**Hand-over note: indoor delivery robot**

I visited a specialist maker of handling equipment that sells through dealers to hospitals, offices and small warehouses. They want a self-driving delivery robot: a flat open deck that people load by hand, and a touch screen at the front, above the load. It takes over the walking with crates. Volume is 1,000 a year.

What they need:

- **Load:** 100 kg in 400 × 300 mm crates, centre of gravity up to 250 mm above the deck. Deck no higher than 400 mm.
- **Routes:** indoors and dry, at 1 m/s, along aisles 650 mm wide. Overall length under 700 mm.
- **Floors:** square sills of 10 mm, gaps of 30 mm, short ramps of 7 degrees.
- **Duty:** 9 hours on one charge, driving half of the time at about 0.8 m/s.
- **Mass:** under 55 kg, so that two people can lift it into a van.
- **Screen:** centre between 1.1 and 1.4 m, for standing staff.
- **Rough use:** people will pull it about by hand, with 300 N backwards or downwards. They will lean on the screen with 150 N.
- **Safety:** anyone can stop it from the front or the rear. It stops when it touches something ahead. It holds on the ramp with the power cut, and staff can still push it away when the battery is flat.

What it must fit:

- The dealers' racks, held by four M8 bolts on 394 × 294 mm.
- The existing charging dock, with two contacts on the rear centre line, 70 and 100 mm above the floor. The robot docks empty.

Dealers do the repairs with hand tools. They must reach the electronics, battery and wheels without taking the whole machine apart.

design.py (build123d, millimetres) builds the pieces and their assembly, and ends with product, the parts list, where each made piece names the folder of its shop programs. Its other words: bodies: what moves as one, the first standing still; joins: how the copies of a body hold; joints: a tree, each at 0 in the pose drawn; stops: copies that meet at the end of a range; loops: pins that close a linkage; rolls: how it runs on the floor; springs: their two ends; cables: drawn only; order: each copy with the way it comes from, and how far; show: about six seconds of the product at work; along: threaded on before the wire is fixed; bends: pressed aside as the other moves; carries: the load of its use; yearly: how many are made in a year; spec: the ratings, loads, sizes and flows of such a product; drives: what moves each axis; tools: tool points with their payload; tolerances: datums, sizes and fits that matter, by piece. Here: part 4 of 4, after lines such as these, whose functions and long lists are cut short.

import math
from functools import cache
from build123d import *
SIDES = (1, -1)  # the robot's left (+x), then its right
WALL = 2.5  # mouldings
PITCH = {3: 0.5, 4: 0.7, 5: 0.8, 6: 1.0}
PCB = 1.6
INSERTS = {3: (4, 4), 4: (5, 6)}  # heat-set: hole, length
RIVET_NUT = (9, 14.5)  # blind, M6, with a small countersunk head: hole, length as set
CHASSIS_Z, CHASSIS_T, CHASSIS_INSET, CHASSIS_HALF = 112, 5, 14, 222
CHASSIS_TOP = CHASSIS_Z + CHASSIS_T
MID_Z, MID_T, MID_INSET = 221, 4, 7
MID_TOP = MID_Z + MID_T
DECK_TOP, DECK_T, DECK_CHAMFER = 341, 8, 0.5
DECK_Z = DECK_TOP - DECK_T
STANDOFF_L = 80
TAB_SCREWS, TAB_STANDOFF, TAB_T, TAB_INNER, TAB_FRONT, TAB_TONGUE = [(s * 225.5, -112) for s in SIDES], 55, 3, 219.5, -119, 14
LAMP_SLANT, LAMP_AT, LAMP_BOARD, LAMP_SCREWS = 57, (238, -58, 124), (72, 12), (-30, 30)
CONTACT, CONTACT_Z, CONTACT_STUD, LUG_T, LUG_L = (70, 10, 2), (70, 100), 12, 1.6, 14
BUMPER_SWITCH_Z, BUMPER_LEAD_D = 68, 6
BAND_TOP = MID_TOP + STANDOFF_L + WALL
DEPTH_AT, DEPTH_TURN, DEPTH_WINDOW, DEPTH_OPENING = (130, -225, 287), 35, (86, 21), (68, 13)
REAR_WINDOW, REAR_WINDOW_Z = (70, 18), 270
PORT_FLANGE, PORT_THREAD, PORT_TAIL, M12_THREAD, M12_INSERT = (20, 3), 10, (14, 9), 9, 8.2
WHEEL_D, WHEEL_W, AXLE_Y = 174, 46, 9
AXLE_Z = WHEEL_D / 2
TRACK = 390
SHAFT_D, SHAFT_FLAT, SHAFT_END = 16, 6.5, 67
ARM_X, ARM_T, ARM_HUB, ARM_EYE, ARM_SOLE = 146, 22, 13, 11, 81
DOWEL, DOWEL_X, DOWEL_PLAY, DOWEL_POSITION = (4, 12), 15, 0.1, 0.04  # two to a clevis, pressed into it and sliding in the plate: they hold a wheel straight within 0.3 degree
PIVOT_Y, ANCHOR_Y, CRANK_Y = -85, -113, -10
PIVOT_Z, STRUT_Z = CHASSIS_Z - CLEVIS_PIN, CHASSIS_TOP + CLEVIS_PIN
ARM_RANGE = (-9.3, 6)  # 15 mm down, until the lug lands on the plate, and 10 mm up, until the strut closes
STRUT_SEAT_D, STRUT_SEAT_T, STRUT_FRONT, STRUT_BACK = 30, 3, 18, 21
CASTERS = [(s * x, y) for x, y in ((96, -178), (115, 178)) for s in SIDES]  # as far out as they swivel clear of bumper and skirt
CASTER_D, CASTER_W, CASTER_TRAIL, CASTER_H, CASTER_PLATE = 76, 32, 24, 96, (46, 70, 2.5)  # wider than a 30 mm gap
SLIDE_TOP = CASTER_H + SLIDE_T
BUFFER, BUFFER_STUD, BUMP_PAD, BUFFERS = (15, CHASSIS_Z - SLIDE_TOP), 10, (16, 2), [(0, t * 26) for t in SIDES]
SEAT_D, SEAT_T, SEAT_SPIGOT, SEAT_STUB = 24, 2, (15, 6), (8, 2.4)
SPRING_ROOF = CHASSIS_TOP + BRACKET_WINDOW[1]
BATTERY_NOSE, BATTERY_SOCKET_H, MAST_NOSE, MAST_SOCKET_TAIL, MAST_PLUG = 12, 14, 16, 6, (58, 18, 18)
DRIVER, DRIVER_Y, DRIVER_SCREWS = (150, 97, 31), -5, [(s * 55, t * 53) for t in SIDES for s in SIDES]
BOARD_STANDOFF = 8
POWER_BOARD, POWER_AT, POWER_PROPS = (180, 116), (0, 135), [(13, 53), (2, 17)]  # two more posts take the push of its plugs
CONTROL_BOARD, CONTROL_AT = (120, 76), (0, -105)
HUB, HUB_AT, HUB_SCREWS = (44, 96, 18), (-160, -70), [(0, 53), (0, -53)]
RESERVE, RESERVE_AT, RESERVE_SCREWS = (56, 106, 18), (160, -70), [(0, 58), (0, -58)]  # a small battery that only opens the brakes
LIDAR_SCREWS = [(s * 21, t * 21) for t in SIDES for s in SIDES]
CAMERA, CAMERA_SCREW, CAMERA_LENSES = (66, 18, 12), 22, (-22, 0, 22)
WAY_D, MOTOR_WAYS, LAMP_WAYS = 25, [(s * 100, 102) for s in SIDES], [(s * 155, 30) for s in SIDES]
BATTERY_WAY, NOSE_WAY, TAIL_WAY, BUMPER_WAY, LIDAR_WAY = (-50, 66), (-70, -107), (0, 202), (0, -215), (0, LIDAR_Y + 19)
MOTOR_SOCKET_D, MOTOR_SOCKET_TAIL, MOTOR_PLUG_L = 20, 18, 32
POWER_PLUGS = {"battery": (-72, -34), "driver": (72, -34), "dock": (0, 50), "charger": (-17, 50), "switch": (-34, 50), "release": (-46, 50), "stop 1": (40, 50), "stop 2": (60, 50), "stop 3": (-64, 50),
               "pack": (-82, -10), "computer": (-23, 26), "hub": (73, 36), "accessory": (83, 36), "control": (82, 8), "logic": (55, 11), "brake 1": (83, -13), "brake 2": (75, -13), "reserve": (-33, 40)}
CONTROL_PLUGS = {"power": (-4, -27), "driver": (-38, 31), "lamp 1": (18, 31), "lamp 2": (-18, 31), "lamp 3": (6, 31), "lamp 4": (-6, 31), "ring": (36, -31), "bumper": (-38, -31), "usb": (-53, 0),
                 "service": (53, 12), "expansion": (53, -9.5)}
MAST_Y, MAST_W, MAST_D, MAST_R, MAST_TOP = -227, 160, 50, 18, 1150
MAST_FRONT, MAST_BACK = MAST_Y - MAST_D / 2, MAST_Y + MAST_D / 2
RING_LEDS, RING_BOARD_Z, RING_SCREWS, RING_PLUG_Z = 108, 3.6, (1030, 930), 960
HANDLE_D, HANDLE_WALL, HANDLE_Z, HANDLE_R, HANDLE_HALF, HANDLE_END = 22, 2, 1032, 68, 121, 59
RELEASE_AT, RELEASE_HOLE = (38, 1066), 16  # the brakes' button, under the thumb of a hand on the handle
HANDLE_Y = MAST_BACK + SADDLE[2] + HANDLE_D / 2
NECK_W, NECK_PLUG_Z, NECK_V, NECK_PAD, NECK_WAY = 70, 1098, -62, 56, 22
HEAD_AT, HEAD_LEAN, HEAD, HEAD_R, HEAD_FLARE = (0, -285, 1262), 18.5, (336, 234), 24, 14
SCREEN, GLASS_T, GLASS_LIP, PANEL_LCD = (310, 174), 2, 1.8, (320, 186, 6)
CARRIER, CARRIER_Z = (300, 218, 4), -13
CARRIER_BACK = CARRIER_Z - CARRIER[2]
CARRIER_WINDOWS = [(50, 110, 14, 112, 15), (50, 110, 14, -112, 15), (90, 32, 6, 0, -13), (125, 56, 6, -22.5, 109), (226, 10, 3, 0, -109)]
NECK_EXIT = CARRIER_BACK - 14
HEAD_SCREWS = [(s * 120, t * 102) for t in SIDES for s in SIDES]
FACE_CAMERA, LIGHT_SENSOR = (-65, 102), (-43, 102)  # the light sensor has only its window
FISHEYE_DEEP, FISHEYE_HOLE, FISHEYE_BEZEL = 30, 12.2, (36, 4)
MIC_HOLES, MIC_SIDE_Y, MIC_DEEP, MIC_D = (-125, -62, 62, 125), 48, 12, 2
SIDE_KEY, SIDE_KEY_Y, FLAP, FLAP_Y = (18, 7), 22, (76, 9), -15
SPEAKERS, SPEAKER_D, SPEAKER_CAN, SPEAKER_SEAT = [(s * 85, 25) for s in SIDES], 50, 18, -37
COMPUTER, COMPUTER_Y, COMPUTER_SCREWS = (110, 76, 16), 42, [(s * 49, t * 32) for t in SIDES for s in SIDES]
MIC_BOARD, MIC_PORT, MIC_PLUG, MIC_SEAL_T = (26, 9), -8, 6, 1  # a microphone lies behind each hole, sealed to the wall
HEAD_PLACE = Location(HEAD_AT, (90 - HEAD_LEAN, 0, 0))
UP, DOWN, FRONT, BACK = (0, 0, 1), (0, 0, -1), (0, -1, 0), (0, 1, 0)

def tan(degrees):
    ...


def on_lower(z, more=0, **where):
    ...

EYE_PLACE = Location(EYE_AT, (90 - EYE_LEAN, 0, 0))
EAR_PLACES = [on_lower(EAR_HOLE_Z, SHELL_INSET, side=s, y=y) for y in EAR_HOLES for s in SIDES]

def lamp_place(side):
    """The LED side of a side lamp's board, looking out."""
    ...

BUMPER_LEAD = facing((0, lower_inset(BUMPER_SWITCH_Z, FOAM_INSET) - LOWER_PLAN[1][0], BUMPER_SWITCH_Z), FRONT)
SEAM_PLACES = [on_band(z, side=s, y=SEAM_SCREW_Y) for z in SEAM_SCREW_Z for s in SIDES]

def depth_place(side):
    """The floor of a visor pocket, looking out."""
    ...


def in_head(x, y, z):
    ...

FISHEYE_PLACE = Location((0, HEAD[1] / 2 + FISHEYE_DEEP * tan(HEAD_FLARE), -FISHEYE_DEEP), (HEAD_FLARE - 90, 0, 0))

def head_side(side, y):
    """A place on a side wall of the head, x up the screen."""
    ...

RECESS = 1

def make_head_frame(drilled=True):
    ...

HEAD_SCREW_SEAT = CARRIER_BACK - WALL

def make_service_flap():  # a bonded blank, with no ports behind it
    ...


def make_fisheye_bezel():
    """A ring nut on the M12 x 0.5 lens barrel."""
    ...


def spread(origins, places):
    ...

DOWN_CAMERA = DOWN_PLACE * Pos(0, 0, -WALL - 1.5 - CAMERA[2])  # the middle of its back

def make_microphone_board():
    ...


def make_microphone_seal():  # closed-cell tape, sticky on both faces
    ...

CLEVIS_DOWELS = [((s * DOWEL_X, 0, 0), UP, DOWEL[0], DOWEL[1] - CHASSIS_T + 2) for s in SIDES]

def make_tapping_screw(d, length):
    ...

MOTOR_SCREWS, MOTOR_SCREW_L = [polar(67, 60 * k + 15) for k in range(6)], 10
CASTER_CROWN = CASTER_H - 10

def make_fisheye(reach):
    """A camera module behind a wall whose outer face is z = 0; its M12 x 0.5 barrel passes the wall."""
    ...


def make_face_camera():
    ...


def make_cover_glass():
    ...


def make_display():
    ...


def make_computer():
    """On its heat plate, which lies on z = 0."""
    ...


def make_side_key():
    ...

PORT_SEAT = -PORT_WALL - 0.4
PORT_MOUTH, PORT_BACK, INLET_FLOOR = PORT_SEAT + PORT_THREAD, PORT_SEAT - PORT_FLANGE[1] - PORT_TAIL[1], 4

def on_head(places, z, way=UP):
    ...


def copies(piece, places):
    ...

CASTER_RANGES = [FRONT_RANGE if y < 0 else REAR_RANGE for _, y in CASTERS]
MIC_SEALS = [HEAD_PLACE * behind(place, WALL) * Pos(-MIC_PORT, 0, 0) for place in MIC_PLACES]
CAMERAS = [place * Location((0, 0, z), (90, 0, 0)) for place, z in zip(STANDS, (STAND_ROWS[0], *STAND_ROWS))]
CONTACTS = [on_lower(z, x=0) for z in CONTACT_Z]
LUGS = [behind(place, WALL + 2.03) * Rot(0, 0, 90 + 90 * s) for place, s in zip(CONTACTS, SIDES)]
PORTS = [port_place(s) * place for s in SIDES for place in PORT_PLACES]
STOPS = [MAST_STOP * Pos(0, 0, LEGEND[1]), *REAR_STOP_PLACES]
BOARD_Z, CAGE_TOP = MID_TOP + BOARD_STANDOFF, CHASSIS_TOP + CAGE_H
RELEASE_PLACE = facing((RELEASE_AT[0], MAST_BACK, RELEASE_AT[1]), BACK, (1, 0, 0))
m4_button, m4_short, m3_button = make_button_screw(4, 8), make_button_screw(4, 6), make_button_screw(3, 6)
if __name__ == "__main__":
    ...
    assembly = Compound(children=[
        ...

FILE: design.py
        *copies(make_computer(), on_head([(0, COMPUTER_Y)], CARRIER_BACK, DOWN)),  # Computer
        *copies(m3_button, on_head(spread([(0, COMPUTER_Y)], COMPUTER_SCREWS), CARRIER_BACK - 3, DOWN)),  # Computer screw
        HEAD_PLACE * make_head_frame(),  # Head frame-1
        *copies(make_microphone_seal(), MIC_SEALS),  # Microphone seal
        *copies(make_microphone_board(), [place * Pos(0, 0, MIC_SEAL_T) for place in MIC_SEALS]),  # Microphone board
        *copies(make_tapping_screw(2.9, 13), on_head(HEAD_SCREWS, HEAD_SCREW_SEAT, DOWN)),  # Head screw
        HEAD_PLACE * make_cover_glass(),  # Cover glass-1
        HEAD_PLACE * make_display(),  # Display-1
        *copies(make_face_camera(), on_head([FACE_CAMERA], -GLASS_T - WALL - 5)),  # Face camera
        HEAD_PLACE * FISHEYE_PLACE * make_fisheye(5.5),  # Ceiling camera-1
        HEAD_PLACE * FISHEYE_PLACE * make_fisheye_bezel(),  # Fisheye bezel-1
        HEAD_PLACE * head_side(1, SIDE_KEY_Y) * Pos(0, 0, -RECESS) * make_side_key(),  # Side key-1
        HEAD_PLACE * head_side(-1, FLAP_Y) * Pos(0, 0, -RECESS) * make_service_flap(),  # Service flap-1
    ])


# ---------------------------------------------------------------- product

GREY, DARK, BLACK, GLOSS = "#7b7e84 paint", "#3a3b3d plastic", "#1b1b1d plastic", "#34363b plastic"
LAMP, COAT, BLACK_STEEL, ALU = "#22d3f5 plastic", "#2a2a2c paint", "blackened steel", "aluminium"
AL6061, AL6063, AL5052, S235, DC01, FREE_CUTTING = "aluminium 6061-T6", "aluminium 6063-T6", "aluminium 5052-H32", "mild steel S235", "steel DC01", "free-cutting steel 11SMnPb30"
HUB_MOTOR = "brushless hub motor 174 mm, 24 V 200 W, 6 N m rated, 15 N m peak, with solid tyre, Hall sensors, 1024-line encoder, thermistor and a spring-applied 12 N m brake (24 V 0.5 A to open, 7 V to hold)"
MOTOR_CONNECTOR = "round hybrid connector for a 20 hole, 3 poles of 20 A and 11 signal poles, panel socket with nut and angled plug"
MAST_CONNECTOR = "floating drawer connector, keyed, 2 poles of 5 A and 20 signal poles of 2 A, shielded for USB, with two shoulder screws"
BATTERY_CONNECTOR = "floating drawer socket, keyed, 2 poles of 30 A and 5 signal poles, with two shoulder screws"
CASTER = "swivel castor 76 x 32 with flat tread, 96 high, plate 46 x 70, ball race, non-marking, 60 kg"
STOP = "slim latching emergency stop switch for a 16 mm hole, two NC contacts, 24 V 1 A"
TOUCH = "14 inch touch display 1920 x 1080 with bonded cover glass, 5 V 6 W"
FISHEYE = "fisheye camera module, M12 lens with lock ring, USB 5 V 1 W"


def made(name, material, finish, **more):
    return {name: {"folder": name.lower().replace(" ", "_"), "material": material, "finish": finish, **more}}


def unit(name, bought, material, finish, grams, *threads):
    return {name: {"bought": bought, "material": material, "finish": finish, "grams": grams, **({"threads": list(threads)} if threads else {})}}


def standard(bought, *names):
    return {name: {"bought": bought, "finish": BLACK_STEEL} for name in names}


def thread(d, start, end, male=False, pitch=None):
    """A thread along z: its ends are heights, or points."""
    ends = [list(p) if isinstance(p, tuple) else [0, 0, p] for p in (start, end)]
    return {"male": male, "d": d, "pitch": pitch or PITCH[d], "from": ends[0], "to": ends[1]}


def standoff(name, d, length, stud, grams, material="brass", finish="brass"):
    return unit(name, f"hexagon standoff M{d} x {length}, male-female, {material}", material, finish, grams, thread(d, 0, -stud, True), thread(d, length, max(length - 10, 0.8)))


def port_part(name, bought, grams, mouth, *threads):
    return unit(name, bought, "zinc", BLACK_STEEL, grams, thread(16, PORT_SEAT, mouth, True, 1.5), *threads)


def some(name, *numbers):
    return [f"{name}-{k}" for k in numbers]


def run(name, last, first=1, step=1):
    return some(name, *range(first, last + 1, step))


def put(names, way=None, travel=40, path=None):
    step = {"put": [names] if isinstance(names, str) else names}
    return step | ({"path": [list(move) for move in path]} if path else {"from": list(way), "travel": travel} if way else {})


def group(name, *steps):
    return {"group": name, "steps": list(steps)}


def out_of(place, sign=1):
    return tuple(place.z_axis.direction * sign)


def across(sign):
    return (sign, 0, 0)


PIECES = {
    **made("Chassis plate", S235, COAT), **made("Middle plate", S235, "#1d1d1f paint"), **made("Deck", AL6061, "#505154 paint"),
    **made("Pillar", FREE_CUTTING, BLACK_STEEL), **made("Deck post", FREE_CUTTING, BLACK_STEEL), **made("Deck pilot", FREE_CUTTING, BLACK_STEEL), **made("Socket plate", S235, "zinc steel"),
    **made("Clevis", AL6061, ALU), **made("Swing arm", AL6061, ALU), **made("Shaft clamp", S235, "zinc steel"),
    **made("Clevis pin", "stainless steel 303", "stainless steel"), **made("Crank pin", "stainless steel 303", "stainless steel"),
    **made("Strut rod", FREE_CUTTING, "zinc steel"), **made("Strut sleeve", "brass C360", "brass"),
    **made("Drive spring", "spring steel", BLACK_STEEL), **made("Front caster spring", "spring steel", BLACK_STEEL), **made("Rear caster spring", "spring steel", BLACK_STEEL),
    **made("Spring seat", "acetal (POM)", "white plastic"),
    **made("Caster bracket", AL6061, ALU), **made("Caster slide", S235, "zinc steel"), **made("Front caster post", "stainless steel 303", "stainless steel"), **made("Rear caster post", "stainless steel 303", "stainless steel"),
    **made("Battery cage", DC01, "zinc steel"), **made("Battery hatch", S235, "zinc steel"), **made("Battery pad", "foam", "black foam"), **made("Camera stand", AL5052, ALU), **made("Down stand", AL5052, ALU),
    **made("Lower shell", "PC-ABS", GREY), **made("Skirt", "PC-ABS", DARK), **made("Bumper", "TPE", DARK), **made("Slot liner", "ABS", BLACK),
    **made("Bumper carrier", "PC-ABS", BLACK), **made("Slot wall", AL5052, GREY),
    **made("Front band", "PC-ABS", GREY), **made("Rear band", "PC-ABS", GREY), **made("Visor", "PC-ABS", "#262628 plastic"), **made("Top cover", "ABS", BLACK), **made("Port block", "ABS", BLACK),
    **made("Left side lens", "PC", LAMP), **made("Right side lens", "PC", LAMP), **made("Left rear lens", "PC", "#3a78e8 plastic"), **made("Right rear lens", "PC", "#3a78e8 plastic"),
    **made("Floor camera pane", "acrylic", GLOSS), **made("Depth window", "acrylic", GLOSS), **made("Down window", "acrylic", GLOSS), **made("Rear window", "acrylic", GLOSS),
    **made("Dock contact", "brass C260", "nickel"),
    **made("Mast", AL6063, GREY), **made("Mast foot", AL6061, ALU), **made("Mast panel", "PC-ABS", GREY), **made("Light ring", "acrylic", LAMP),
    **made("Handle", S235, "#5c5e62 paint"), **made("Handle saddle", S235, "#5c5e62 paint"), **made("Handle sleeve", FREE_CUTTING, BLACK_STEEL),
    **made("Neck", AL6061, GREY), **made("Neck cover", "PC-ABS", GREY), **made("Head carrier", AL6061, ALU),
    **made("Head frame", "PC-ABS", "#66686d paint"), **made("Head back", "PC-ABS", "#66686d paint"), **made("Service flap", "ABS", DARK),
    **made("Fisheye bezel", AL6061, "#1b1b1d paint", threads=[thread(12, 0, FISHEYE_BEZEL[1], pitch=0.5)]),
    **made("Power board", "FR4", "green"), **made("Control board", "FR4", "green"), **made("Ring board", "FR4", "white"), **made("Lamp board", "FR4", "white"), **made("Microphone board", "FR4", "green"),
    **made("Microphone seal", "foam", "black foam"),
    **unit("Motor stator", HUB_MOTOR, "steel", "steel", 1000), **unit("Motor winding", HUB_MOTOR, "copper", "copper", 420), **unit("Motor magnets", HUB_MOTOR, "neodymium", "nickel", 215),
    **unit("Motor back iron", HUB_MOTOR, "steel", "steel", 330),
    **unit("Motor drum", HUB_MOTOR, "aluminium", ALU, 370, *(thread(4, (x, y, 4 - WHEEL_W / 2), (x, y, MOTOR_SCREW_L - WHEEL_W / 2)) for x, y in MOTOR_SCREWS)),
    **unit("Motor cover", HUB_MOTOR, "aluminium", ALU, 180), **unit("Drive tyre", HUB_MOTOR, "rubber", "black rubber", 400), **unit("Motor cover screw", HUB_MOTOR, "steel", "zinc steel", 1.2, thread(4, -2.5, -MOTOR_SCREW_L, True)),
    **unit("Motor brake", HUB_MOTOR, "steel", "steel", 560), **unit("Brake disc", HUB_MOTOR, "steel", "steel", 80),
    **unit("Hub bearing inner ring", HUB_MOTOR, "steel", "steel", 14), **unit("Hub bearing outer ring", HUB_MOTOR, "steel", "steel", 26),
    **unit("Caster plate", CASTER, "steel", "zinc steel", 120), **unit("Caster fork", CASTER, "steel", "zinc steel", 150), **unit("Caster wheel", CASTER, "polyurethane", "grey rubber", 145),
    **unit("Arm bush", "flanged composite bush 8 x 10 x 9.5, flange 15", "steel", "zinc steel", 2.6), **unit("Guide bush", "flanged composite bush 15 x 17 x 12, flange 23", "steel", "zinc steel", 6),
    **unit("Stop washer", "large washer ISO7093 M6, 18 x 1.6", "steel", "zinc steel", 2.8),
    **unit("Caster buffer", "rubber buffer 15 x 10, 40 Shore A, one stud M4 x 10", "rubber", "black rubber", 4.5, thread(4, 0, BUFFER_STUD, True)),
    **unit("Arm buffer", "rubber buffer 20 x 30, 55 Shore A, one tapped hole M6", "rubber", "black rubber", 17, thread(6, 0, -6)),
    **unit("Bump pad", "urethane rubber stop pad 16 x 2, 90 Shore A, self-adhesive", "rubber", "black rubber", 0.5),
    **unit("Motor socket", MOTOR_CONNECTOR, "zinc", "nickel", 22, thread(MOTOR_SOCKET_D, 0, 10, True, 1), thread(18, -2.5, -10, True, 1)),
    **unit("Motor socket nut", MOTOR_CONNECTOR, "brass", "nickel", 4, thread(MOTOR_SOCKET_D, 0, 3, pitch=1)), **unit("Motor plug", MOTOR_CONNECTOR, "zinc", "nickel", 38, thread(18, -3, -10, pitch=1)),
    **unit("Contact lug", "bare ring terminal 2.5 mm2, M4", "copper", "zinc steel", 1.2),
    **unit("Battery", "lithium-ion battery pack 7S9P of 18650 cells, 25.55 V 24.3 Ah, with drawer plug and a protection board that has an enable line and reports on CAN", "lithium-ion cells in ABS", "#24508f plastic", 4200),
    **unit("Reserve battery", "lithium-ion battery pack 7S1P of 14500 cells, 25.2 V 0.8 Ah, in a flanged case, with protection board and thermistor", "lithium-ion cells in ABS", "#24508f plastic", 180),
    **unit("Battery socket", BATTERY_CONNECTOR, "PA6", BLACK, 14), **unit("Battery socket screw", BATTERY_CONNECTOR, "steel", "zinc steel", 1.5, thread(3, 0, -3, True)),
    **unit("Mast socket", MAST_CONNECTOR, "PA6", BLACK, 14), **unit("Mast plug", MAST_CONNECTOR, "PA6", BLACK, 12), **unit("Mast socket screw", MAST_CONNECTOR, "steel", "zinc steel", 1.5, thread(3, 0, -3, True)),
    **unit("Motor driver", "dual hub motor servo driver 24 V, 15 A rated and 30 A peak a channel, CAN, with separate logic supply, two hard-wired quick-stop inputs, two forward-limit inputs, soft start and brake chopper", "aluminium", "#202225 paint", 480),
    **unit("USB hub", "industrial USB 3 hub, 8 ports, 12 V 3 W", "aluminium", "#202225 paint", 130),
    **unit("Lidar", "time-of-flight lidar 240 degrees, 5 V 2 W", "PC", GLOSS, 90, *(thread(3, (x, y, 0), (x, y, -4)) for x, y in LIDAR_SCREWS)),
    **{name: entry for name, bought in (("Depth camera", "depth camera module, USB 5 V 2 W"), ("Docking camera", "twin infrared camera module, USB 5 V 1 W"))
       for entry in unit(name, bought, "aluminium", BLACK, 30, *(thread(3, (s * CAMERA_SCREW, 0, 0), (s * CAMERA_SCREW, 0, 6)) for s in SIDES)).values()},
    **unit("Floor camera", FISHEYE, "PC", BLACK, 12, thread(12, -WALL, 2, True, 0.5)), **unit("Floor camera ring", FISHEYE, "aluminium", "#55575b paint", 1, thread(12, 0, 2.5, pitch=0.5)),
    **unit("Ceiling camera", "fisheye camera module, long M12 lens, 5 V 1 W", "PC", BLACK, 13, thread(12, -WALL, 4.5, True, 0.5)), **unit("Face camera", "camera module 13 megapixel, 5 V 0.5 W", "PC", GLOSS, 3),
    **unit("Cover glass", TOUCH, "glass", "#08080a plastic", 110), **unit("Display", TOUCH, "TFT module in a steel frame", "#1c1c34 plastic", 560),
    **unit("Computer", "8-core computer module with 4G, Wi-Fi, antennas and heat plate, 12 V 12 W", "aluminium", "#202225 paint", 170),
    **unit("Speaker", "closed-back voice speaker 50 mm, 4 ohm, 3 W", "steel", "zinc steel", 42), **unit("Side key", "membrane key 18 x 7, self-adhesive", "PET", DARK, 0.3),
    **unit("Bumper switch", "safety edge tape switch 16 x 3 with 8k2 end resistor, self-adhesive, 24 V 1 A", "PVC", "yellow plastic", 35),
    **unit("Bumper foam", "cellular EPDM foam tape 25 x 12, adhesive on both faces", "foam", "black foam", 18),
    **unit("Left LED strip", "flexible LED strip 8 mm, self-adhesive, 12 V 1.2 W", "silicone", "white plastic", 4), **unit("Right LED strip", "flexible LED strip 8 mm, self-adhesive, 12 V 1.2 W", "silicone", "white plastic", 4),
    **unit("Stop body", STOP, "PA6", "chrome", 10, thread(16, -0.5, -12, True, 1)), **unit("Stop head", STOP, "PA6", "#e0303a plastic", 6), **unit("Stop nut", STOP, "PA6", "grey plastic", 1.5, thread(16, 0, 4, pitch=1)),
    **unit("Stop legend", "emergency stop legend disc 43 mm, for a 16 mm button", "PVC", "#e8a020 plastic", 0.8),

    **{name: entry for name, coded in (("CAN socket", "A-coded, 5 poles, 4 A"), ("USB socket", "D-coded, 4 poles, shielded"), ("Accessory socket", "B-coded, 5 poles, 4 A"))
       for entry in port_part(name, f"panel socket M12 female, {coded}, rear mounting M16 x 1.5", 18, PORT_MOUTH, thread(12, PORT_MOUTH, PORT_MOUTH - M12_THREAD, pitch=1)).values()},
    **port_part("Charge socket", "panel plug M12 x 1 male, T-coded, 4 poles, 63 V 12 A, rear mounting M16 x 1.5", 20, INLET_FLOOR),
    **port_part("Main switch", "latching push switch for a 16 mm hole, rear mounting, 36 V 2 A", 16, PORT_MOUTH), **port_part("Port blank", "blanking plug M16 x 1.5", 9, INLET_FLOOR),
    **unit("Socket nut", "slotted ring nut M16 x 1.5", "brass", BLACK_STEEL, 2.7, thread(16, 0, 3, pitch=1.5)),
    **unit("Release switch", "momentary push button for a 16 mm hole, snap-in, normally open, 36 V 3 A", "PA6", GREY, 5),
    "Handle nut": {"bought": "blind rivet nut M6, knurled, small countersunk head, grip 0.5 to 3", "material": "steel", "finish": "zinc steel", "grams": 3.4, "set": True, "threads": [thread(6, -RIVET_NUT[1] / 2, -RIVET_NUT[1])]},
    **unit("Handle plug", "tube end plug for tube 22 x 2", "LDPE", "#4c4f58 plastic", 2.3),
    **unit("Chassis grommet", "rubber grommet for a 25 hole in 5 mm, bore 20", "rubber", "black rubber", 2.4), **unit("Plate grommet", "rubber grommet for a 25 hole in 4 mm, bore 20", "rubber", "black rubber", 2.2),
    **standoff("Board standoff", 3, BOARD_STANDOFF, 4, 1.6), **standoff("Band standoff", 4, STANDOFF_L, 5, 28),
    **standoff("Socket standoff", 5, STANDOFF_L, 8, 34, "steel", "zinc steel"), **standoff("Tab standoff", 5, TAB_STANDOFF, 8, 24, "steel", "zinc steel"),
    **{name: {"bought": f"INSERT M{d}x{INSERTS[d][1]}"} for name, d in (("Tower insert", 4), ("Seam insert", 3))},
    "Clevis dowel": {"bought": f"ISO2338 {DOWEL[0]}x{DOWEL[1]}"}, "Neck cover nut": {"bought": "CLINCH M4"}, "Contact stud": {"bought": f"STUD M4x{CONTACT_STUD}"},
    "Contact nut": {"bought": "ISO4035 M4"}, "Lug nut": {"bought": "ISO4032 M4"},
    **standard("ISO4762 M6x16", "Clevis screw", "Pillar screw", "Post screw", "Slide screw"), **standard("ISO4762 M6x20", "Clamp screw", "Foot bolt"),
    **standard("ISO4762 M5x8", "Caster screw", "Hatch screw"), **standard("ISO4762 M5x12", "Bracket screw"),
    **standard("ISO10642 M6x10", "Buffer screw"), **standard("ISO7380 M6x12", "Washer screw"), **standard("ISO7380 M6x40", "Handle screw"), **standard("ISO7380 M5x12", "Mast screw", "Neck screw"),
    **standard("ISO7380 M5x10", "Tab screw"), **standard("ISO10642 M5x12", "Standoff screw"), **standard("TAPPING 2.2x13", "Ear screw"),
    **standard("ISO7380 M4x6", "Cage screw", "Unit screw", "Stand screw", "Slot wall screw"), **standard("ISO7380 M4x8", "Bumper screw", "Neck cover screw"), **standard("ISO7380 M4x12", "Cover screw", "Tower screw"),
    **standard("ISO7380 M3x6", "Board screw", "Camera screw", "Computer screw"), **standard("ISO7380 M3x8", "Lidar screw", "Mast plug screw"),
    "Deck screw": {"bought": "ISO10642 M6x20", "finish": "stainless steel"}, **standard("ISO10642 M3x8", "Seam screw"), **standard("DIN6799 6", "Pin clip"),
    **standard("TAPPING 2.9x9.5", "Port screw", "Panel screw"), **standard("TAPPING 2.9x13", "Head screw"), **standard("TAPPING 2.2x6.5", "Lamp screw", "Ring screw"),
}

BODIES, JOINTS, JOINS, STOPS_AT, BENDS, LOOPS, SPRINGS, DRIVES, WHEELS, ORDER = {"frame": ["Chassis plate-1"]}, [], [], [], [], [], [], [], [], [put("Chassis plate-1")]


def hinge(name, on, moves, at, axis=(1, 0, 0), **more):
    return {"name": name, "type": "hinge", "on": on, "moves": moves, "at": list(at), "axis": list(axis), **more}


ORDER += [group(f"clevis {k}", put(f"Clevis-{k}"), put(some("Clevis dowel", 2 * k - 1, 2 * k), way)) for k, way in enumerate((UP, UP, DOWN, DOWN), 1)]
ORDER += [put(run("Chassis grommet", 2), UP), put(run("Arm buffer", 2) + run("Caster buffer", 4) + run("Bump pad", 4) + run("Motor socket", 2), DOWN), put("@clevis 1", DOWN), put("@clevis 2", DOWN),
          put(run("Clevis screw", 4) + run("Buffer screw", 2) + run("Motor socket nut", 2), UP), put("@clevis 3", UP), put("@clevis 4", UP), put(run("Clevis screw", 8, 5), DOWN)]
JOINS += [[f"Clevis dowel-{k}", f"Clevis-{(k + 1) // 2}", "press"] for k in range(1, 9)]
for k, (side, s) in enumerate(zip(("left", "right"), SIDES), 1):
    arm, wheel, strut, sleeve, x = f"{side} arm", f"{side} wheel", f"{side} strut", f"{side} sleeve", s * ARM_X
    fixed = [f"Motor stator-{k}", f"Motor winding-{k}", f"Motor brake-{k}", *some("Hub bearing inner ring", k, k + 2)]
    turning = [f"Motor drum-{k}", f"Motor magnets-{k}", f"Motor back iron-{k}", f"Motor cover-{k}", f"Brake disc-{k}", f"Drive tyre-{k}", *some("Hub bearing outer ring", k, k + 2), *run("Motor cover screw", 12, k, 2)]
    BODIES |= {arm: [f"Swing arm-{k}", *some("Arm bush", k, k + 2), *fixed, f"Shaft clamp-{k}", *some("Clamp screw", k, k + 2), f"Crank pin-{k}", f"Pin clip-{k + 4}"],
               wheel: turning, strut: [f"Strut rod-{k}", f"Drive spring-{k}"], sleeve: [f"Strut sleeve-{k}"]}
    # The arm stands where the floor's push on the tyre balances its spring
    JOINTS += [hinge(f"{side} suspension", "frame", arm, (x, PIVOT_Y, PIVOT_Z), range=ARM_RANGE, holds_by="load"), hinge(f"{side} drive", arm, wheel, (s * TRACK / 2, AXLE_Y, AXLE_Z)),
               hinge(f"{side} strut eye", "frame", strut, (x, ANCHOR_Y, STRUT_Z)), hinge(f"{side} strut stroke", strut, sleeve, (x, ANCHOR_Y + 50, STRUT_Z), BACK, type="slide")]
    LOOPS.append({"between": [sleeve, arm], "at": [x, CRANK_Y, STRUT_Z], "axis": [1, 0, 0]})
    STOPS_AT += [{"joint": f"{side} suspension", "at": angle, "between": pair} for angle, pair in zip(ARM_RANGE, ([f"Swing arm-{k}", "Chassis plate-1"], [f"Strut sleeve-{k}", f"Strut rod-{k}"]))]
    BENDS.append([f"Arm buffer-{k}", f"Swing arm-{k}"])
    SPRINGS.append({"copy": f"Drive spring-{k}", "from": [strut, [x, ANCHOR_Y + STRUT_FRONT, STRUT_Z]], "to": [sleeve, [x, CRANK_Y - STRUT_BACK, STRUT_Z]]})
    DRIVES.append({"joint": f"{side} drive", "by": [f"Motor stator-{k}", f"Motor drum-{k}"], "rated": 6, "peak": 15, "speed": 660, "brake": True})
    WHEELS.append([f"{side} drive", f"Drive tyre-{k}"])
    JOINS += [[bush, f"Swing arm-{k}", "press"] for bush in some("Arm bush", k, k + 2)]
    ORDER += [group(arm, put(f"Swing arm-{k}"), put(f"Arm bush-{k}", across(1)), put(f"Arm bush-{k + 2}", across(-1))), put(f"@{arm}", path=[(0, -20, 0), (0, 0, -110)]),
              put(f"Clevis pin-{k}", across(-s), 50), put(f"Pin clip-{k}", DOWN),
              group(strut, put(f"Strut rod-{k}"), put(f"Drive spring-{k}", BACK, 70), put(f"Strut sleeve-{k}", BACK, 70)), put(f"@{strut}", UP),
              put([f"Clevis pin-{k + 2}", f"Crank pin-{k}"], across(-s), 50), put(some("Pin clip", k + 2, k + 4), UP),
              put(fixed + turning, DOWN, 130), put(f"Shaft clamp-{k}", DOWN), put([*some("Clamp screw", k, k + 2), f"Motor plug-{k}"], DOWN)]

CORNERS = ("front left", "front right", "rear left", "rear right")
for k, (corner, (x, y), travel) in enumerate(zip(CORNERS, CASTERS, CASTER_RANGES), 1):
    slide, fork, wheel = f"{corner} slide", f"{corner} fork", f"{corner} caster"
    end, rubber, j = ("Front", "Caster buffer", k) if y < 0 else ("Rear", "Bump pad", k - 2)
    spring, posts, buffers = f"{end} caster spring-{j}", some(f"{end} caster post", 2 * j - 1, 2 * j), some(rubber, 2 * j - 1, 2 * j)
    upper, washers, top_screws, low_screws = (some(name, 2 * k - 1, 2 * k) for name in ("Guide bush", "Stop washer", "Washer screw", "Slide screw"))
    lower, screws = some("Guide bush", 2 * k + 7, 2 * k + 8), run("Caster screw", 4 * k, 4 * k - 3)
    BODIES |= {slide: [f"Caster slide-{k}", *posts, *low_screws, *washers, *top_screws, f"Spring seat-{k}", f"Caster plate-{k}", *screws], fork: [f"Caster fork-{k}"], wheel: [f"Caster wheel-{k}"]}
    JOINTS += [hinge(f"{corner} suspension", "frame", slide, (x, y, CHASSIS_TOP), UP, type="slide", range=travel), hinge(f"{corner} swivel", slide, fork, (x, y, CASTER_CROWN), UP),
               hinge(f"{corner} roll", fork, wheel, (x, y + CASTER_TRAIL, CASTER_D / 2))]
    STOPS_AT += [{"joint": f"{corner} suspension", "at": at, "between": pair} for at, pair in zip(travel, ([washers[0], upper[0]], [posts[0], lower[0]] if y < 0 else [f"Caster slide-{k}", buffers[0]]))]
    BENDS += [[name, f"Caster slide-{k}"] for name in buffers if y < 0]
    SPRINGS.append({"copy": spring, "from": [slide, [x, y, SLIDE_TOP + SEAT_T]], "to": ["frame", [x, y, SPRING_ROOF - SEAT_T]]})
    WHEELS.append([f"{corner} roll", f"Caster wheel-{k}"])
    JOINS += [[name, f"Caster bracket-{k}", "press"] for name in (*upper, *lower, f"Spring seat-{k + 4}")] + [[f"Spring seat-{k}", f"Caster slide-{k}", "press"]]
    ORDER += [group(f"{corner} guide", put(f"Caster bracket-{k}"), put(upper, UP), put([*lower, f"Spring seat-{k + 4}"], DOWN, 60)), put(f"@{corner} guide", UP), put(run("Bracket screw", 4 * k, 4 * k - 3), UP),
              group(slide, put(f"Caster slide-{k}"), put([f"Spring seat-{k}", *posts], UP), put(low_screws, DOWN), put(spring, UP, 80)), put(f"@{slide}", DOWN, 90), put(washers, UP), put(top_screws, UP),
              put([f"Caster plate-{k}", f"Caster fork-{k}", f"Caster wheel-{k}"], DOWN, 60), *(put(screws[n::2], path=[(0, 0, -9), (30 * s, 0, 0)]) for n, s in enumerate(SIDES))]

for k, place in enumerate(STOPS, 1):
    BODIES[f"stop head {k}"] = [f"Stop head-{k}"]
    JOINTS.append(hinge(f"stop {k}", "frame", f"stop head {k}", place.position, out_of(place, -1), type="slide", range=[0, 4], holds_by=[f"Stop head-{k}", f"Stop body-{k}"]))

JOINS += [[name, other, "glue"] for other, names in {
    "Skirt-1": ["Left side lens-1", "Right side lens-1", "Left rear lens-1", "Right rear lens-1"], "Left rear lens-1": ["Left LED strip-1"], "Right rear lens-1": ["Right LED strip-1"],
    "Bumper foam-1": ["Bumper carrier-1", "Bumper switch-1"], "Bumper switch-1": ["Bumper-1"],
    "Lower shell-1": ["Floor camera pane-1", "Slot liner-1"], "Front band-1": ["Visor-1", "Down window-1"], "Visor-1": run("Depth window", 2), "Docking camera-1": ["Rear window-1"],
    "Chassis plate-1": run("Bump pad", 4), "Battery cage-1": ["Battery pad-1"], "Mast panel-1": ["Light ring-1"], "Head back-1": run("Speaker", 2), "Head frame-1": ["Cover glass-1", "Face camera-1", "Side key-1", "Service flap-1", *run("Microphone seal", 6)],
    **{f"Microphone seal-{k}": [f"Microphone board-{k}"] for k in range(1, 7)}}.items() for name in names]
JOINS += [[f"Contact stud-{k}", f"Dock contact-{k}", "press"] for k in (1, 2)] + [[f"Handle plug-{k}", "Handle-1", "press"] for k in (1, 2)]
JOINS += [[name, shell, "press"] for shell, names in (("Skirt-1", run("Tower insert", 3)), ("Lower shell-1", run("Tower insert", 7, 4)), ("Rear band-1", run("Seam insert", 4))) for name in names]
JOINS += [["Release switch-1", "Mast-1", "snap"]] + [[nut, "Mast-1", "crimp"] for nut in run("Handle nut", 3)]
JOINS += [[name, plate, "snap"] for plate, names in (("Chassis plate-1", run("Chassis grommet", 2)), ("Middle plate-1", run("Plate grommet", 7))) for name in names]
JOINS += [["Handle-1", "Handle saddle-1", "weld"]] + [[nut, "Mast-1", "press"] for nut in run("Neck cover nut", 2)]

SCREEN_OUT, SCREEN_IN = out_of(HEAD_PLACE), out_of(HEAD_PLACE, -1)


def stop_steps(k):
    return [put([f"Stop body-{k}", f"Stop head-{k}"], out_of(STOPS[k - 1])), put(f"Stop nut-{k}", out_of(STOPS[k - 1], -1))]


def camera_group(k, stand, camera, place):
    return group(f"camera {k}", put(stand), put(camera, out_of(place)), put(some("Camera screw", 2 * k - 1, 2 * k), out_of(place, -1), 8))


ORDER += [
    group("cage", put("Battery cage-1"), put("Battery pad-1", DOWN, 100), put("Battery socket-1", UP), put(run("Battery socket screw", 2), UP)), put("@cage", UP, 90), put(run("Cage screw", 4), UP),
    put(run("Pillar", 6), UP), put(run("Pillar screw", 6) + run("Tab standoff", 2), DOWN),
    *(group(f"contact {k}", put(f"Dock contact-{k}"), put(f"Contact stud-{k}", out_of(CONTACTS[0]))) for k in (1, 2)),
    group("skirt", put("Skirt-1"), put(run("Tower insert", 3), DOWN, 10),
          *(step for k, (side, s) in enumerate(zip(("Left", "Right"), SIDES), 1) for step in (
              put(f"{side} side lens-1", across(-s)), put(f"Lamp board-{k}", across(-s)), put(some("Lamp screw", k, k + 2), across(-s)), put(f"{side} rear lens-1", FRONT, 10), put(f"{side} LED strip-1", FRONT, 8))),
          put("@contact 1", out_of(CONTACTS[0])), put("@contact 2", out_of(CONTACTS[0])),
          *(put(run(name, 2), out_of(CONTACTS[0], -1), 12) for name in ("Contact nut", "Contact lug", "Lug nut"))),
    group("lower shell", put("Lower shell-1"), put(run("Tower insert", 7, 4), DOWN, 10), put("Floor camera-1", out_of(EYE_PLACE, -1), 12), put(["Floor camera ring-1", "Floor camera pane-1"], out_of(EYE_PLACE)), put("Slot liner-1", UP, 50)),
    group("bumper", put("Bumper carrier-1"), put("Bumper foam-1", FRONT), put("Bumper switch-1", FRONT), put("Bumper-1", FRONT)),
    group("middle deck", put("Middle plate-1"), put(run("Plate grommet", 7), UP), put(run("Deck post", 4) + run("Socket standoff", 2), UP),
          put([*run("Post screw", 4), *run("Standoff screw", 2), "Lidar-1", "Slot wall-1"], DOWN), put(run("Slot wall screw", 2), DOWN), put(run("Lidar screw", 4), UP),
          put(["Motor driver-1", "USB hub-1", "Reserve battery-1", *run("Board standoff", 10), *run("Band standoff", 4)], UP), put(["Power board-1", "Control board-1", *run("Unit screw", 8)], UP), put(run("Board screw", 10), UP)),
    put("@middle deck", UP), put(run("Pillar screw", 12, 7), UP),
    put("@skirt", BACK, 400), put("@lower shell", FRONT, 360), put(run("Tower screw", 7) + run("Tab screw", 2), DOWN), *(put(f"Ear screw-{k}", out_of(place)) for k, place in enumerate(EAR_PLACES, 1)),
    put("@bumper", path=[(0, -6, 0), (0, 0, -22), (0, -140, 0)]), put(run("Bumper screw", 4), DOWN),
    camera_group(3, "Camera stand-3", "Docking camera-1", CAMERAS[2]), put("@camera 3", UP), put(some("Stand screw", 5, 6), UP),
    group("rear band", put("Rear band-1"), *(put(f"Seam insert-{k}", out_of(place), 10) for k, place in enumerate(SEAM_PLACES, 1)), *stop_steps(2), *stop_steps(3)), put("@rear band", UP, 120), put("Rear window-1", BACK),
    group("front band", put("Front band-1"), put("Visor-1", UP, 50), put("Down window-1", FRONT), *(put(f"Depth window-{k}", out_of(depth_place(s))) for k, s in enumerate(SIDES, 1))), put("@front band", UP, 120),
    *(put(f"Seam screw-{k}", out_of(place)) for k, place in enumerate(SEAM_PLACES, 1)),
    *(camera_group(k, f"Camera stand-{k}", f"Depth camera-{k}", CAMERAS[k - 1]) for k in (1, 2)), put("@camera 1", UP, 110), put("@camera 2", UP, 110),
    camera_group(4, "Down stand-1", "Depth camera-3", DOWN_CAMERA), put("@camera 4", path=[(0, 0, 4), (0, 20, 0), (0, 0, 110)]), put(some("Stand screw", 1, 2, 3, 4, 7, 8), UP),
    *(group(f"ports {k}", put(f"Port block-{k}"), put(names, path=[(-16.5 * s, 0, 0), (0, 0, -30)]), put(run("Socket nut", 3 * k, 3 * k - 2), across(s)))
      for k, s, names in ((1, 1, ["CAN socket-1", "USB socket-1", "Accessory socket-1"]), (2, -1, ["Charge socket-1", "Port blank-1", "Main switch-1"]))),
    put("Socket plate-1", UP), put([*run("Deck pilot", 2), "Mast socket-1"], UP), put(run("Mast socket screw", 2), UP),
    group("top cover", put("Top cover-1"), put("@ports 1", UP), put("@ports 2", UP), put(run("Port screw", 4), DOWN)), put("@top cover", UP, 50), put(run("Cover screw", 6), UP),
    group("panel", put("Mast panel-1"), put(["Light ring-1", "Stop legend-1"], FRONT), *stop_steps(1), put("Ring board-1", BACK), put(run("Ring screw", 2), BACK)),
    group("handle", put("Handle-1"), put("Handle saddle-1", FRONT, 20)),
    group("mast", put("Mast-1"), put(run("Neck cover nut", 2), path=[(0, -5, 0), (0, 0, 30)]), put("@panel", FRONT), put(run("Panel screw", 4), BACK, 70),
          put(run("Handle nut", 3), BACK), put("@handle", path=[(0, 2, 0), (0, 0, 140)]), put("Release switch-1", BACK),
          put(run("Handle sleeve", 3), BACK), put(run("Handle screw", 3), BACK), put("Handle plug-1", across(-1)), put("Handle plug-2", across(1)), put("Neck-1", UP, 70), put(run("Neck screw", 4), BACK),
          put("Neck cover-1", BACK, 60), put(run("Neck cover screw", 2), BACK), put("Mast foot-1", DOWN, 70), put(run("Mast screw", 4), FRONT), put(run("Mast screw", 8, 5), BACK),
          put("Deck-1", DOWN), put(run("Foot bolt", 6) + ["Mast plug-1"], DOWN), put(run("Mast plug screw", 2), DOWN)),
    put("@mast", UP), put(run("Deck screw", 4), UP),
    group("head back", put("Head back-1"), put(run("Speaker", 2), SCREEN_OUT)), put("@head back", SCREEN_OUT, 60),
    group("carrier", put("Head carrier-1"), put("Computer-1", SCREEN_IN), put(run("Computer screw", 4), SCREEN_IN)),
    put("@carrier", SCREEN_OUT), put(run("Neck screw", 8, 5), SCREEN_OUT),
    group("head front", put("Head frame-1"), *(put(f"Microphone {part}-{k}", path=[out_of(place, 3), out_of(HEAD_PLACE, -30)]) for k, place in enumerate(MIC_SEALS, 1) for part in ("seal", "board")),
          put(["Cover glass-1", "Display-1"], SCREEN_OUT), put("Face camera-1", SCREEN_IN), put("Ceiling camera-1", out_of(HEAD_PLACE * FISHEYE_PLACE, -1), 12),
          put("Fisheye bezel-1", out_of(HEAD_PLACE * FISHEYE_PLACE)), put("Side key-1", across(1)), put("Service flap-1", across(-1))),
    put("@head front", SCREEN_OUT, 70), put(run("Head screw", 4), SCREEN_IN),
    put("Battery-1", DOWN, 100), put("Battery hatch-1", DOWN), put(run("Hatch screw", 4), DOWN),
]

# Supply rails
#   25.55 V, 20 A peak: battery, through its socket and a 25 A fuse on the power board. The main switch closes the pack's enable line; with it open the pack's poles are dead.
#       The pack reports current, charge and temperature on CAN. The converters, the stop chains and the driver's logic lie behind a 5 A fuse.
#   Drive rail, 25.55 V, 17 A peak: through two 30 A relays in series to the driver, and from it to each hub motor (phases, Hall sensors, encoder, thermistor and brake in one cable).
#   Stop, two channels of 25.55 V, 0.05 A: each passes its own contact in all three stop buttons and a transistor, which conducts only while the control board enables it.
#       A pressed button or a broken lead drops the driver's quick-stop inputs at once, and it brakes under power: 0.4 m from 1 m/s.
#       A capacitor holds each relay for about 1 s more; then the drive rail is cut and the brakes close, whatever the control board does.
#       The control board reads both chains and the rail behind each relay, and closes the relays one at a time to find a welded one. After a stop it waits for a start on the screen.
#   Safety edge, 12 V: unless it reads 8k2, two comparators drop the driver's two forward-limit inputs, without the processor. The driver stops at once, and can then only back away.
#   Brakes, 25.55 V, 1 A to open: fed through the first relay and a transistor on the control board's brake line, and returned through a transistor of the second channel.
#       The control board opens them only once the driver holds torque, then pulses the line to a mean of 7.6 V (2.4 W), at a duty set from the rail that it reads.
#       It closes them at once if the driver trips, and whenever the robot stands.
#       Closed, they give 276 N, where 7 degrees ask 180 N of the loaded robot.
#   Release, 25 V, 1 A: the button by the handle opens the brakes only while it is held, and only through a transistor on each stop chain, so any stop button closes them again.
#       It also feeds those chains, from the pack or from the reserve battery, so a flat, tripped or switched-off robot can be pushed for 45 minutes.
#       The reserve charges through a diode and 100 ohm, at 0.08 A at most. While the button is held, or the charger is plugged in, the control board enables no drive.
#   12 V, 2.1 A of 4: first converter, to the computer, which feeds display, head cameras, microphones and speakers.
#   12 V, 2.9 A of 4: second converter, to the USB hub (lidar, three depth cameras, floor and docking cameras), to the control board (light ring and four lamps),
#       and through 0.75 A and 0.5 A fuses to the accessory and CAN sockets.
#   3.3 V, 0.05 A: regulator on the control board, for its processor, inertial unit and CAN link to the driver and the pack. Its programming plug stays inside.
#   Charging, 29.4 V, 8 A: dock contacts or charge socket, each through an ideal diode, so that neither is live from inside; the control board reads both.
# Power: 43 W standing, with the brakes closed and the lamps dimmed; driving loaded adds 2.4 W and 40 W for each m/s. Driving half of the time at 0.8 m/s it draws 60 W,
# and runs 9.3 h on nine tenths of the pack's 621 Wh; without a stop at 1 m/s it draws 85 W, for 6.6 h. An accessory takes from that.
# There is no fan.
# After four screws the deck lifts off its pilots with mast and head (12 kg), and unplugs itself. After six more the top cover lifts 100 mm on its leads, to be unplugged, and boards and fuses lie open.
# The bumper comes off after four screws from below. After its screws from below and those of the ears, the front shell slides off forward and the skirt backward; their leads have the slack for it.
# A hub motor, a caster or the battery is changed from below, with the robot on its side.
# The leads of the head's front are long enough to be plugged through the carrier's windows while it is held 100 mm off.
# Cable ties, and the plugs on boards and units, are left out


def cable(d, *corners, finish="black rubber", first="frame"):
    """A cable through corners, each rounded to three and a half diameters; its first two points may ride on another body."""
    corners = [Vector(*corner) for corner in corners]
    ways = [(b - a).normalized() for a, b in zip(corners, corners[1:])]
    stops = [(corners[0], ways[0])]
    for corner, a, b in zip(corners[1:], ways, ways[1:]):
        lead = 3.5 * d * tan(a.get_angle(b) / 2)
        stops += [(corner - a * lead, a), (corner + b * lead, b)]
    stops.append((corners[-1], ways[-1]))
    return {"d": d, "finish": finish, "through": [[first if k < 2 else "frame", [round(v, 2) for v in at], [round(v, 3) for v in way]] for k, (at, way) in enumerate(stops)]}


def down_to(x, y, z, level):
    """From a level straight down into a plug."""
    return (x, y, level), (x, y, z)


def power(name, level):
    return down_to(*spread([POWER_AT], [POWER_PLUGS[name]])[0], BOARD_Z + PCB, level)


def control(name, level):
    return down_to(*spread([CONTROL_AT], [CONTROL_PLUGS[name]])[0], BOARD_Z + PCB, level)


def hub(port, level):
    return down_to(HUB_AT[0] + (10 if port % 2 else -10), HUB_AT[1] - 38 + 19 * (port // 2), MID_TOP + HUB[2], level)


def driver(side, y, lead):
    x, z = DRIVER[0] / 2 + 8, MID_TOP + 16
    return (side * (x + lead), DRIVER_Y + y, z), (side * x, DRIVER_Y + y, z)


def leaving(place, depth, lead):
    """Out of the back of a unit."""
    return (place * Pos(0, 0, -depth)).position, (place * Pos(0, 0, -depth - lead)).position


def rising(way, z0, z1, dx=0, dy=0):
    return (way[0] + dx, way[1] + dy, z0), (way[0] + dx, way[1] + dy, z1)


def from_computer(x):
    """Out of the computer, through the neck and down the mast to its plug."""
    knee = in_head(x, NECK_V, CARRIER_BACK)
    return (in_head(x, COMPUTER_FOOT, NECK_EXIT), in_head(x, NECK_V, NECK_EXIT), (x, MAST_Y, knee.Z - (MAST_Y - knee.Y) * tan(HEAD_LEAN)), (x, MAST_Y, DECK_Z))


def from_mast(x, level, y=0):
    """Down out of the mast's socket."""
    return rising((x, MAST_Y + y), BAND_TOP - MAST_SOCKET_TAIL, level)


def to_computer(x):
    """From between display and carrier, through the middle window into the computer."""
    return (x, CARRIER_WINDOWS[2][4], HEAD_GAP), (x, CARRIER_WINDOWS[2][4], HEAD_RUN), (x, COMPUTER_FOOT, HEAD_RUN)


def mic_lead(k, *corners):
    plug = (HEAD_PLACE.inverse() * MIC_SEALS[k] * Pos(MIC_PLUG + 3, 0, MIC_SEAL_T + PCB + 1.5)).position
    return head_lead(1.5, (plug.X, plug.Y, HEAD_GAP), *((x, y, HEAD_GAP) for x, y in corners), *to_computer(corners[-1][0]))


def head_lead(d, *corners):
    return cable(d, *(in_head(*corner) for corner in corners), finish="grey plastic")


def port_lead(k, level, lead=11):
    start, corner = leaving(PORTS[k], -PORT_BACK, lead)
    return start, corner, (corner.X, corner.Y, level)


COMPUTER_FOOT, COMPUTER_TOP, HEAD_RUN = COMPUTER_Y + 2 - COMPUTER[1] / 2, COMPUTER_Y - 2 + COMPUTER[1] / 2, CARRIER_BACK - 9
HEAD_GAP, BATTERY_LEADS = CARRIER_Z + 2.5, CAGE_TOP + BATTERY_SOCKET_H
RED, YELLOW, BLUE = "red plastic", "yellow plastic", "blue plastic"
CABLES = [
    cable(7, *rising(BATTERY_WAY, BATTERY_LEADS, 292, 2), (-20, 110, 292), *power("battery", 292), finish=RED),
    cable(3, *rising(BATTERY_WAY, BATTERY_LEADS, 266, -5), *power("pack", 266), finish=BLUE),
    cable(7, *power("driver", 292)[::-1], (125, DRIVER_Y + 25, 292), *driver(1, 25, 42), finish=RED),
    *(cable(7, (s * (TRACK / 2 - SHAFT_END), AXLE_Y, AXLE_Z), (x, AXLE_Y, AXLE_Z), (x, y - MOTOR_PLUG_L, AXLE_Z), first=f"{side} arm") for s, side, (x, y) in zip(SIDES, ("left", "right"), MOTOR_WAYS)),
    *(cable(7, *rising(way, CHASSIS_Z + MOTOR_SOCKET_TAIL, 270), *driver(s, -25, 28)) for s, way in zip(SIDES, MOTOR_WAYS)),
    *(cable(3, *rising(way, CHASSIS_Z + MOTOR_SOCKET_TAIL, 262, 0, 5.5), *power(f"brake {k}", 266)) for k, way in enumerate(MOTOR_WAYS, 1)),
    cable(4, *control("driver", 280)[::-1], (-125, DRIVER_Y + 19, 280), *driver(-1, 19, 42), finish=BLUE),
    cable(4, *power("logic", 278)[::-1], (-125, DRIVER_Y + 31, 278), *driver(-1, 31, 42), finish=YELLOW),
    cable(6, *power("control", 274)[::-1], *control("power", 274)),
    cable(4, *power("hub", 268)[::-1], *hub(9, 268), finish=RED),
    cable(4, *control("usb", 258)[::-1], (-100, -60, 258), *hub(7, 262), finish=BLUE),
    cable(5, *from_computer(6), finish=RED), cable(5, *from_mast(4, 284), (60, -120, 284), (-30, 0, 284), *power("computer", 284), finish=RED),
    cable(5, *from_computer(-6), finish=BLUE), cable(5, *from_mast(-4, 276), (-30, -150, 276), *hub(3, 272), finish=BLUE),
    cable(4, *leaving(STOPS[0], 32, 14), (0, MAST_Y + 7.5, DECK_Z), finish=YELLOW), cable(4, *from_mast(-11, 287), (-50, -60, 296), *power("stop 1", 296), finish=YELLOW),
    *(cable(4, *leaving(STOPS[k - 1], 32, 20), *power(f"stop {k}", REAR_WINDOW_Z), finish=YELLOW) for k in (2, 3)),
    cable(3, (0, MAST_FRONT - RING_BOARD_Z + PCB, RING_PLUG_Z), (0, MAST_Y - 7, RING_PLUG_Z), (0, MAST_Y - 7, DECK_Z)), cable(3, *from_mast(11, 280), (75, -190, 276), *control("ring", 262)),
    cable(3, BUMPER_LEAD.position, *rising(BUMPER_WAY, BUMPER_SWITCH_Z, 135), (-20, -195, 135), (-20, NOSE_WAY[1], 135), *rising(NOSE_WAY, 135, 256, 3), *control("bumper", 256), finish=YELLOW),
    cable(4, *leaving(EYE_PLACE, WALL + 8, 22), (-24, -200, 152), (-24, NOSE_WAY[1], 152), *rising(NOSE_WAY, 152, 280, -3), (-110, -112, 280), *hub(5, 280), finish=BLUE),
    cable(4, *rising(LIDAR_WAY, MID_Z, 258), *hub(1, 262), finish=BLUE),
    cable(4, *leaving(CAMERAS[0], 0, 30), (-100, -135, 292), *hub(2, 292), finish=BLUE),
    cable(4, *leaving(CAMERAS[1], 0, 30), *hub(0, DEPTH_AT[2]), finish=BLUE),
    cable(4, *leaving(DOWN_CAMERA, 0, 18), (-45, -225, 286), (-135, -120, 286), *hub(4, 286), finish=BLUE),
    cable(4, *leaving(CAMERAS[2], 0, 32), (-140, 170, 292), *hub(8, 292), finish=BLUE),
    *(cable(3, *leaving(lamp_place(s), PCB, 11), (s * 225.4, LAMP_AT[1], 206), *rising(way, 206, 286), *control(f"lamp {k}", 272)) for k, (s, way) in enumerate(zip(SIDES, LAMP_WAYS), 1)),
    *(cable(3, *leaving(on_lower(184, side=s, x=100), WALL + 3.2, 50), *rising(TAIL_WAY, 184, 296, 7 * s, 2), *control(f"lamp {k}", 290)) for k, s in zip((3, 4), SIDES)),
    *(cable(4, *((place * Pos(x, 0, 2.1)).position for x in (LUG_L, LUG_L + 22)), *rising(TAIL_WAY, place.position.Z, 268, 2.5 * s, -2 + 6 * (s > 0)),
            *down_to(*spread([POWER_AT], [(POWER_PLUGS["dock"][0] + 2.5 * s, POWER_PLUGS["dock"][1] - 2)])[0], BOARD_Z + PCB, 268), finish=colour)
      for place, s, colour in zip(LUGS, SIDES, ("black rubber", RED))),
    cable(3, *port_lead(0, 296), *control("expansion", 296)), cable(3, *port_lead(1, 298), (130, 100, 299), (-120, 100, 299), *hub(6, 299), finish=BLUE),
    cable(3, *port_lead(2, 290), (95, 108, 286), *power("accessory", 282), finish=RED), cable(4, *port_lead(3, 288, 14.5), (-95, 112, 282), *power("charger", 280), finish=RED),
    cable(3, *port_lead(5, 278), *power("switch", 262)),
    *(cable(1.6, *rising(RESERVE_AT, MID_TOP + RESERVE[2], 284, dx), (40 + dx, 60, 284), *rising(spread([POWER_AT], [POWER_PLUGS["reserve"]])[0], 284, BOARD_Z + PCB, dx), finish=colour)
      for dx, colour in ((-2.5, RED), (0, "black rubber"))),
    cable(3, *leaving(RELEASE_PLACE, 18, 14), (RELEASE_AT[0], MAST_Y - 7, 520), *rising((6, MAST_Y - 7), 440, DECK_Z)), cable(3, *from_mast(0, 289, 6), (-40, -60, 289), *power("release", 289)),
    head_lead(0.3, (0, -20, -GLASS_T - PANEL_LCD[2]), *((0, y, HEAD_GAP + z) for y, z in ((-20, 1.2), (55, 1.2), (55, -1.2), (-8, -1.2))), (0, -8, HEAD_RUN + 4), (0, COMPUTER_FOOT, HEAD_RUN + 4)),
    *(mic_lead(k, (s * (HEAD[0] / 2 - WALL - 4), 76), (s * 14, 76)) for k, s in enumerate(SIDES)),
    *(mic_lead(k, (x - math.copysign(30, x), -110), (x - math.copysign(30, x), y), (math.copysign(u, x), y)) for k, x, y, u in zip(range(2, 6), MIC_HOLES, (30, -30, -30, 30), (26, 20, 20, 26))),
    *(head_lead(2, (x, y - SPEAKER_D / 2, HEAD_RUN), (x, -16, HEAD_RUN), (s * 38, -16, HEAD_RUN), (s * 38, COMPUTER_FOOT, HEAD_RUN)) for s, (x, y) in zip(SIDES, SPEAKERS)),
    head_lead(2, (*FACE_CAMERA, -GLASS_T - WALL - 5), *((x, y, HEAD_RUN + 3) for x, y in (FACE_CAMERA, (30, FACE_CAMERA[1]), (30, 87), (-30, 87), (-30, COMPUTER_TOP)))),
    head_lead(2, tuple((FISHEYE_PLACE * Pos(0, 0, -WALL - 8)).position), *((x, y, HEAD_RUN - 5) for x, y in ((0, 101), (70, 101), (70, 86), (20, 86), (20, COMPUTER_TOP)))),
    head_lead(1.5, (HEAD[0] / 2 - RECESS, SIDE_KEY_Y, -MIC_DEEP), (154, SIDE_KEY_Y, HEAD_GAP), (90, 62, HEAD_GAP), (32, 62, HEAD_GAP), *to_computer(32)),
]

SUSPENSIONS = [f"{corner} suspension" for corner in CORNERS]
SWIVELS = [f"{corner} swivel" for corner in CORNERS]

DOWEL_AXES = [[x, y, depth / 2] for (x, y, _), _, _, depth in CLEVIS_DOWELS]

product = {
    "name": "Flat-deck delivery robot",
    "yearly": 1000,
    "pieces": PIECES,
    "tolerances": {"Clevis": {"datums": [[0, 0, 0], *DOWEL_AXES], "features": [{"at": at, "size": "H7", "position": DOWEL_POSITION} for at in DOWEL_AXES]}},
    "bodies": BODIES,
    "joins": JOINS,
    "joints": JOINTS,
    "stops": STOPS_AT,
    "bends": BENDS,
    "loops": LOOPS,
    "springs": SPRINGS,
    "drives": DRIVES,
    "rolls": {"along": [0, -1, 0], "wheels": WHEELS},
    # It stands at 10 degrees empty, and with 100 kg whose centre is up to 250 above the deck; with the centre 400 up it stands at 5 degrees.
    # It takes a square 10 mm sill forwards from rest: with 100 kg centred the front casters ask 11 N m of each motor and the tyres 13; with the load against the mast it needs 0.05 m/s.
    # Loaded, the tyres slip on a sill in reverse below 0.2 m/s, so it turns round for one.
    "tools": [{"on": "Deck-1", "at": [0, 30, DECK_TOP], "payload_kg": 100}],
    "carries": [{"on": ["Deck-1"], "newtons": 1000}],
    "cables": CABLES,
    "order": ORDER,
    "show": [{"light": True, "seconds": 0.4}, {"move": {"roll": 700}, "seconds": 2},
             {"move": {"left suspension": 5, "right suspension": 5, **{name: travel[1] for name, travel in zip(SUSPENSIONS, CASTER_RANGES)}}, "seconds": 0.5},
             {"move": {"left suspension": 0, "right suspension": 0, **dict.fromkeys(SUSPENSIONS, 0)}, "seconds": 0.5},
             {"move": dict.fromkeys(SWIVELS, 180), "seconds": 0.8}, {"move": {"roll": 0}, "seconds": 2}],
    "spec": {"size": [525, None, 1377], "grams": 48000, "volts": 25.55, "watts": 60, "run_hours": 9,
             "loads": [{"on": "Handle-1", "newtons": 300, "way": way, "at": [HANDLE_HALF + HANDLE_R, HANDLE_Y - HANDLE_R, HANDLE_Z]} for way in ([0, 1, 0], [0, 0, -1])]
             + [{"on": "Head carrier-1", "newtons": 150, "way": list(SCREEN_IN), "at": list(in_head(0, 80, CARRIER_Z))}]},
}
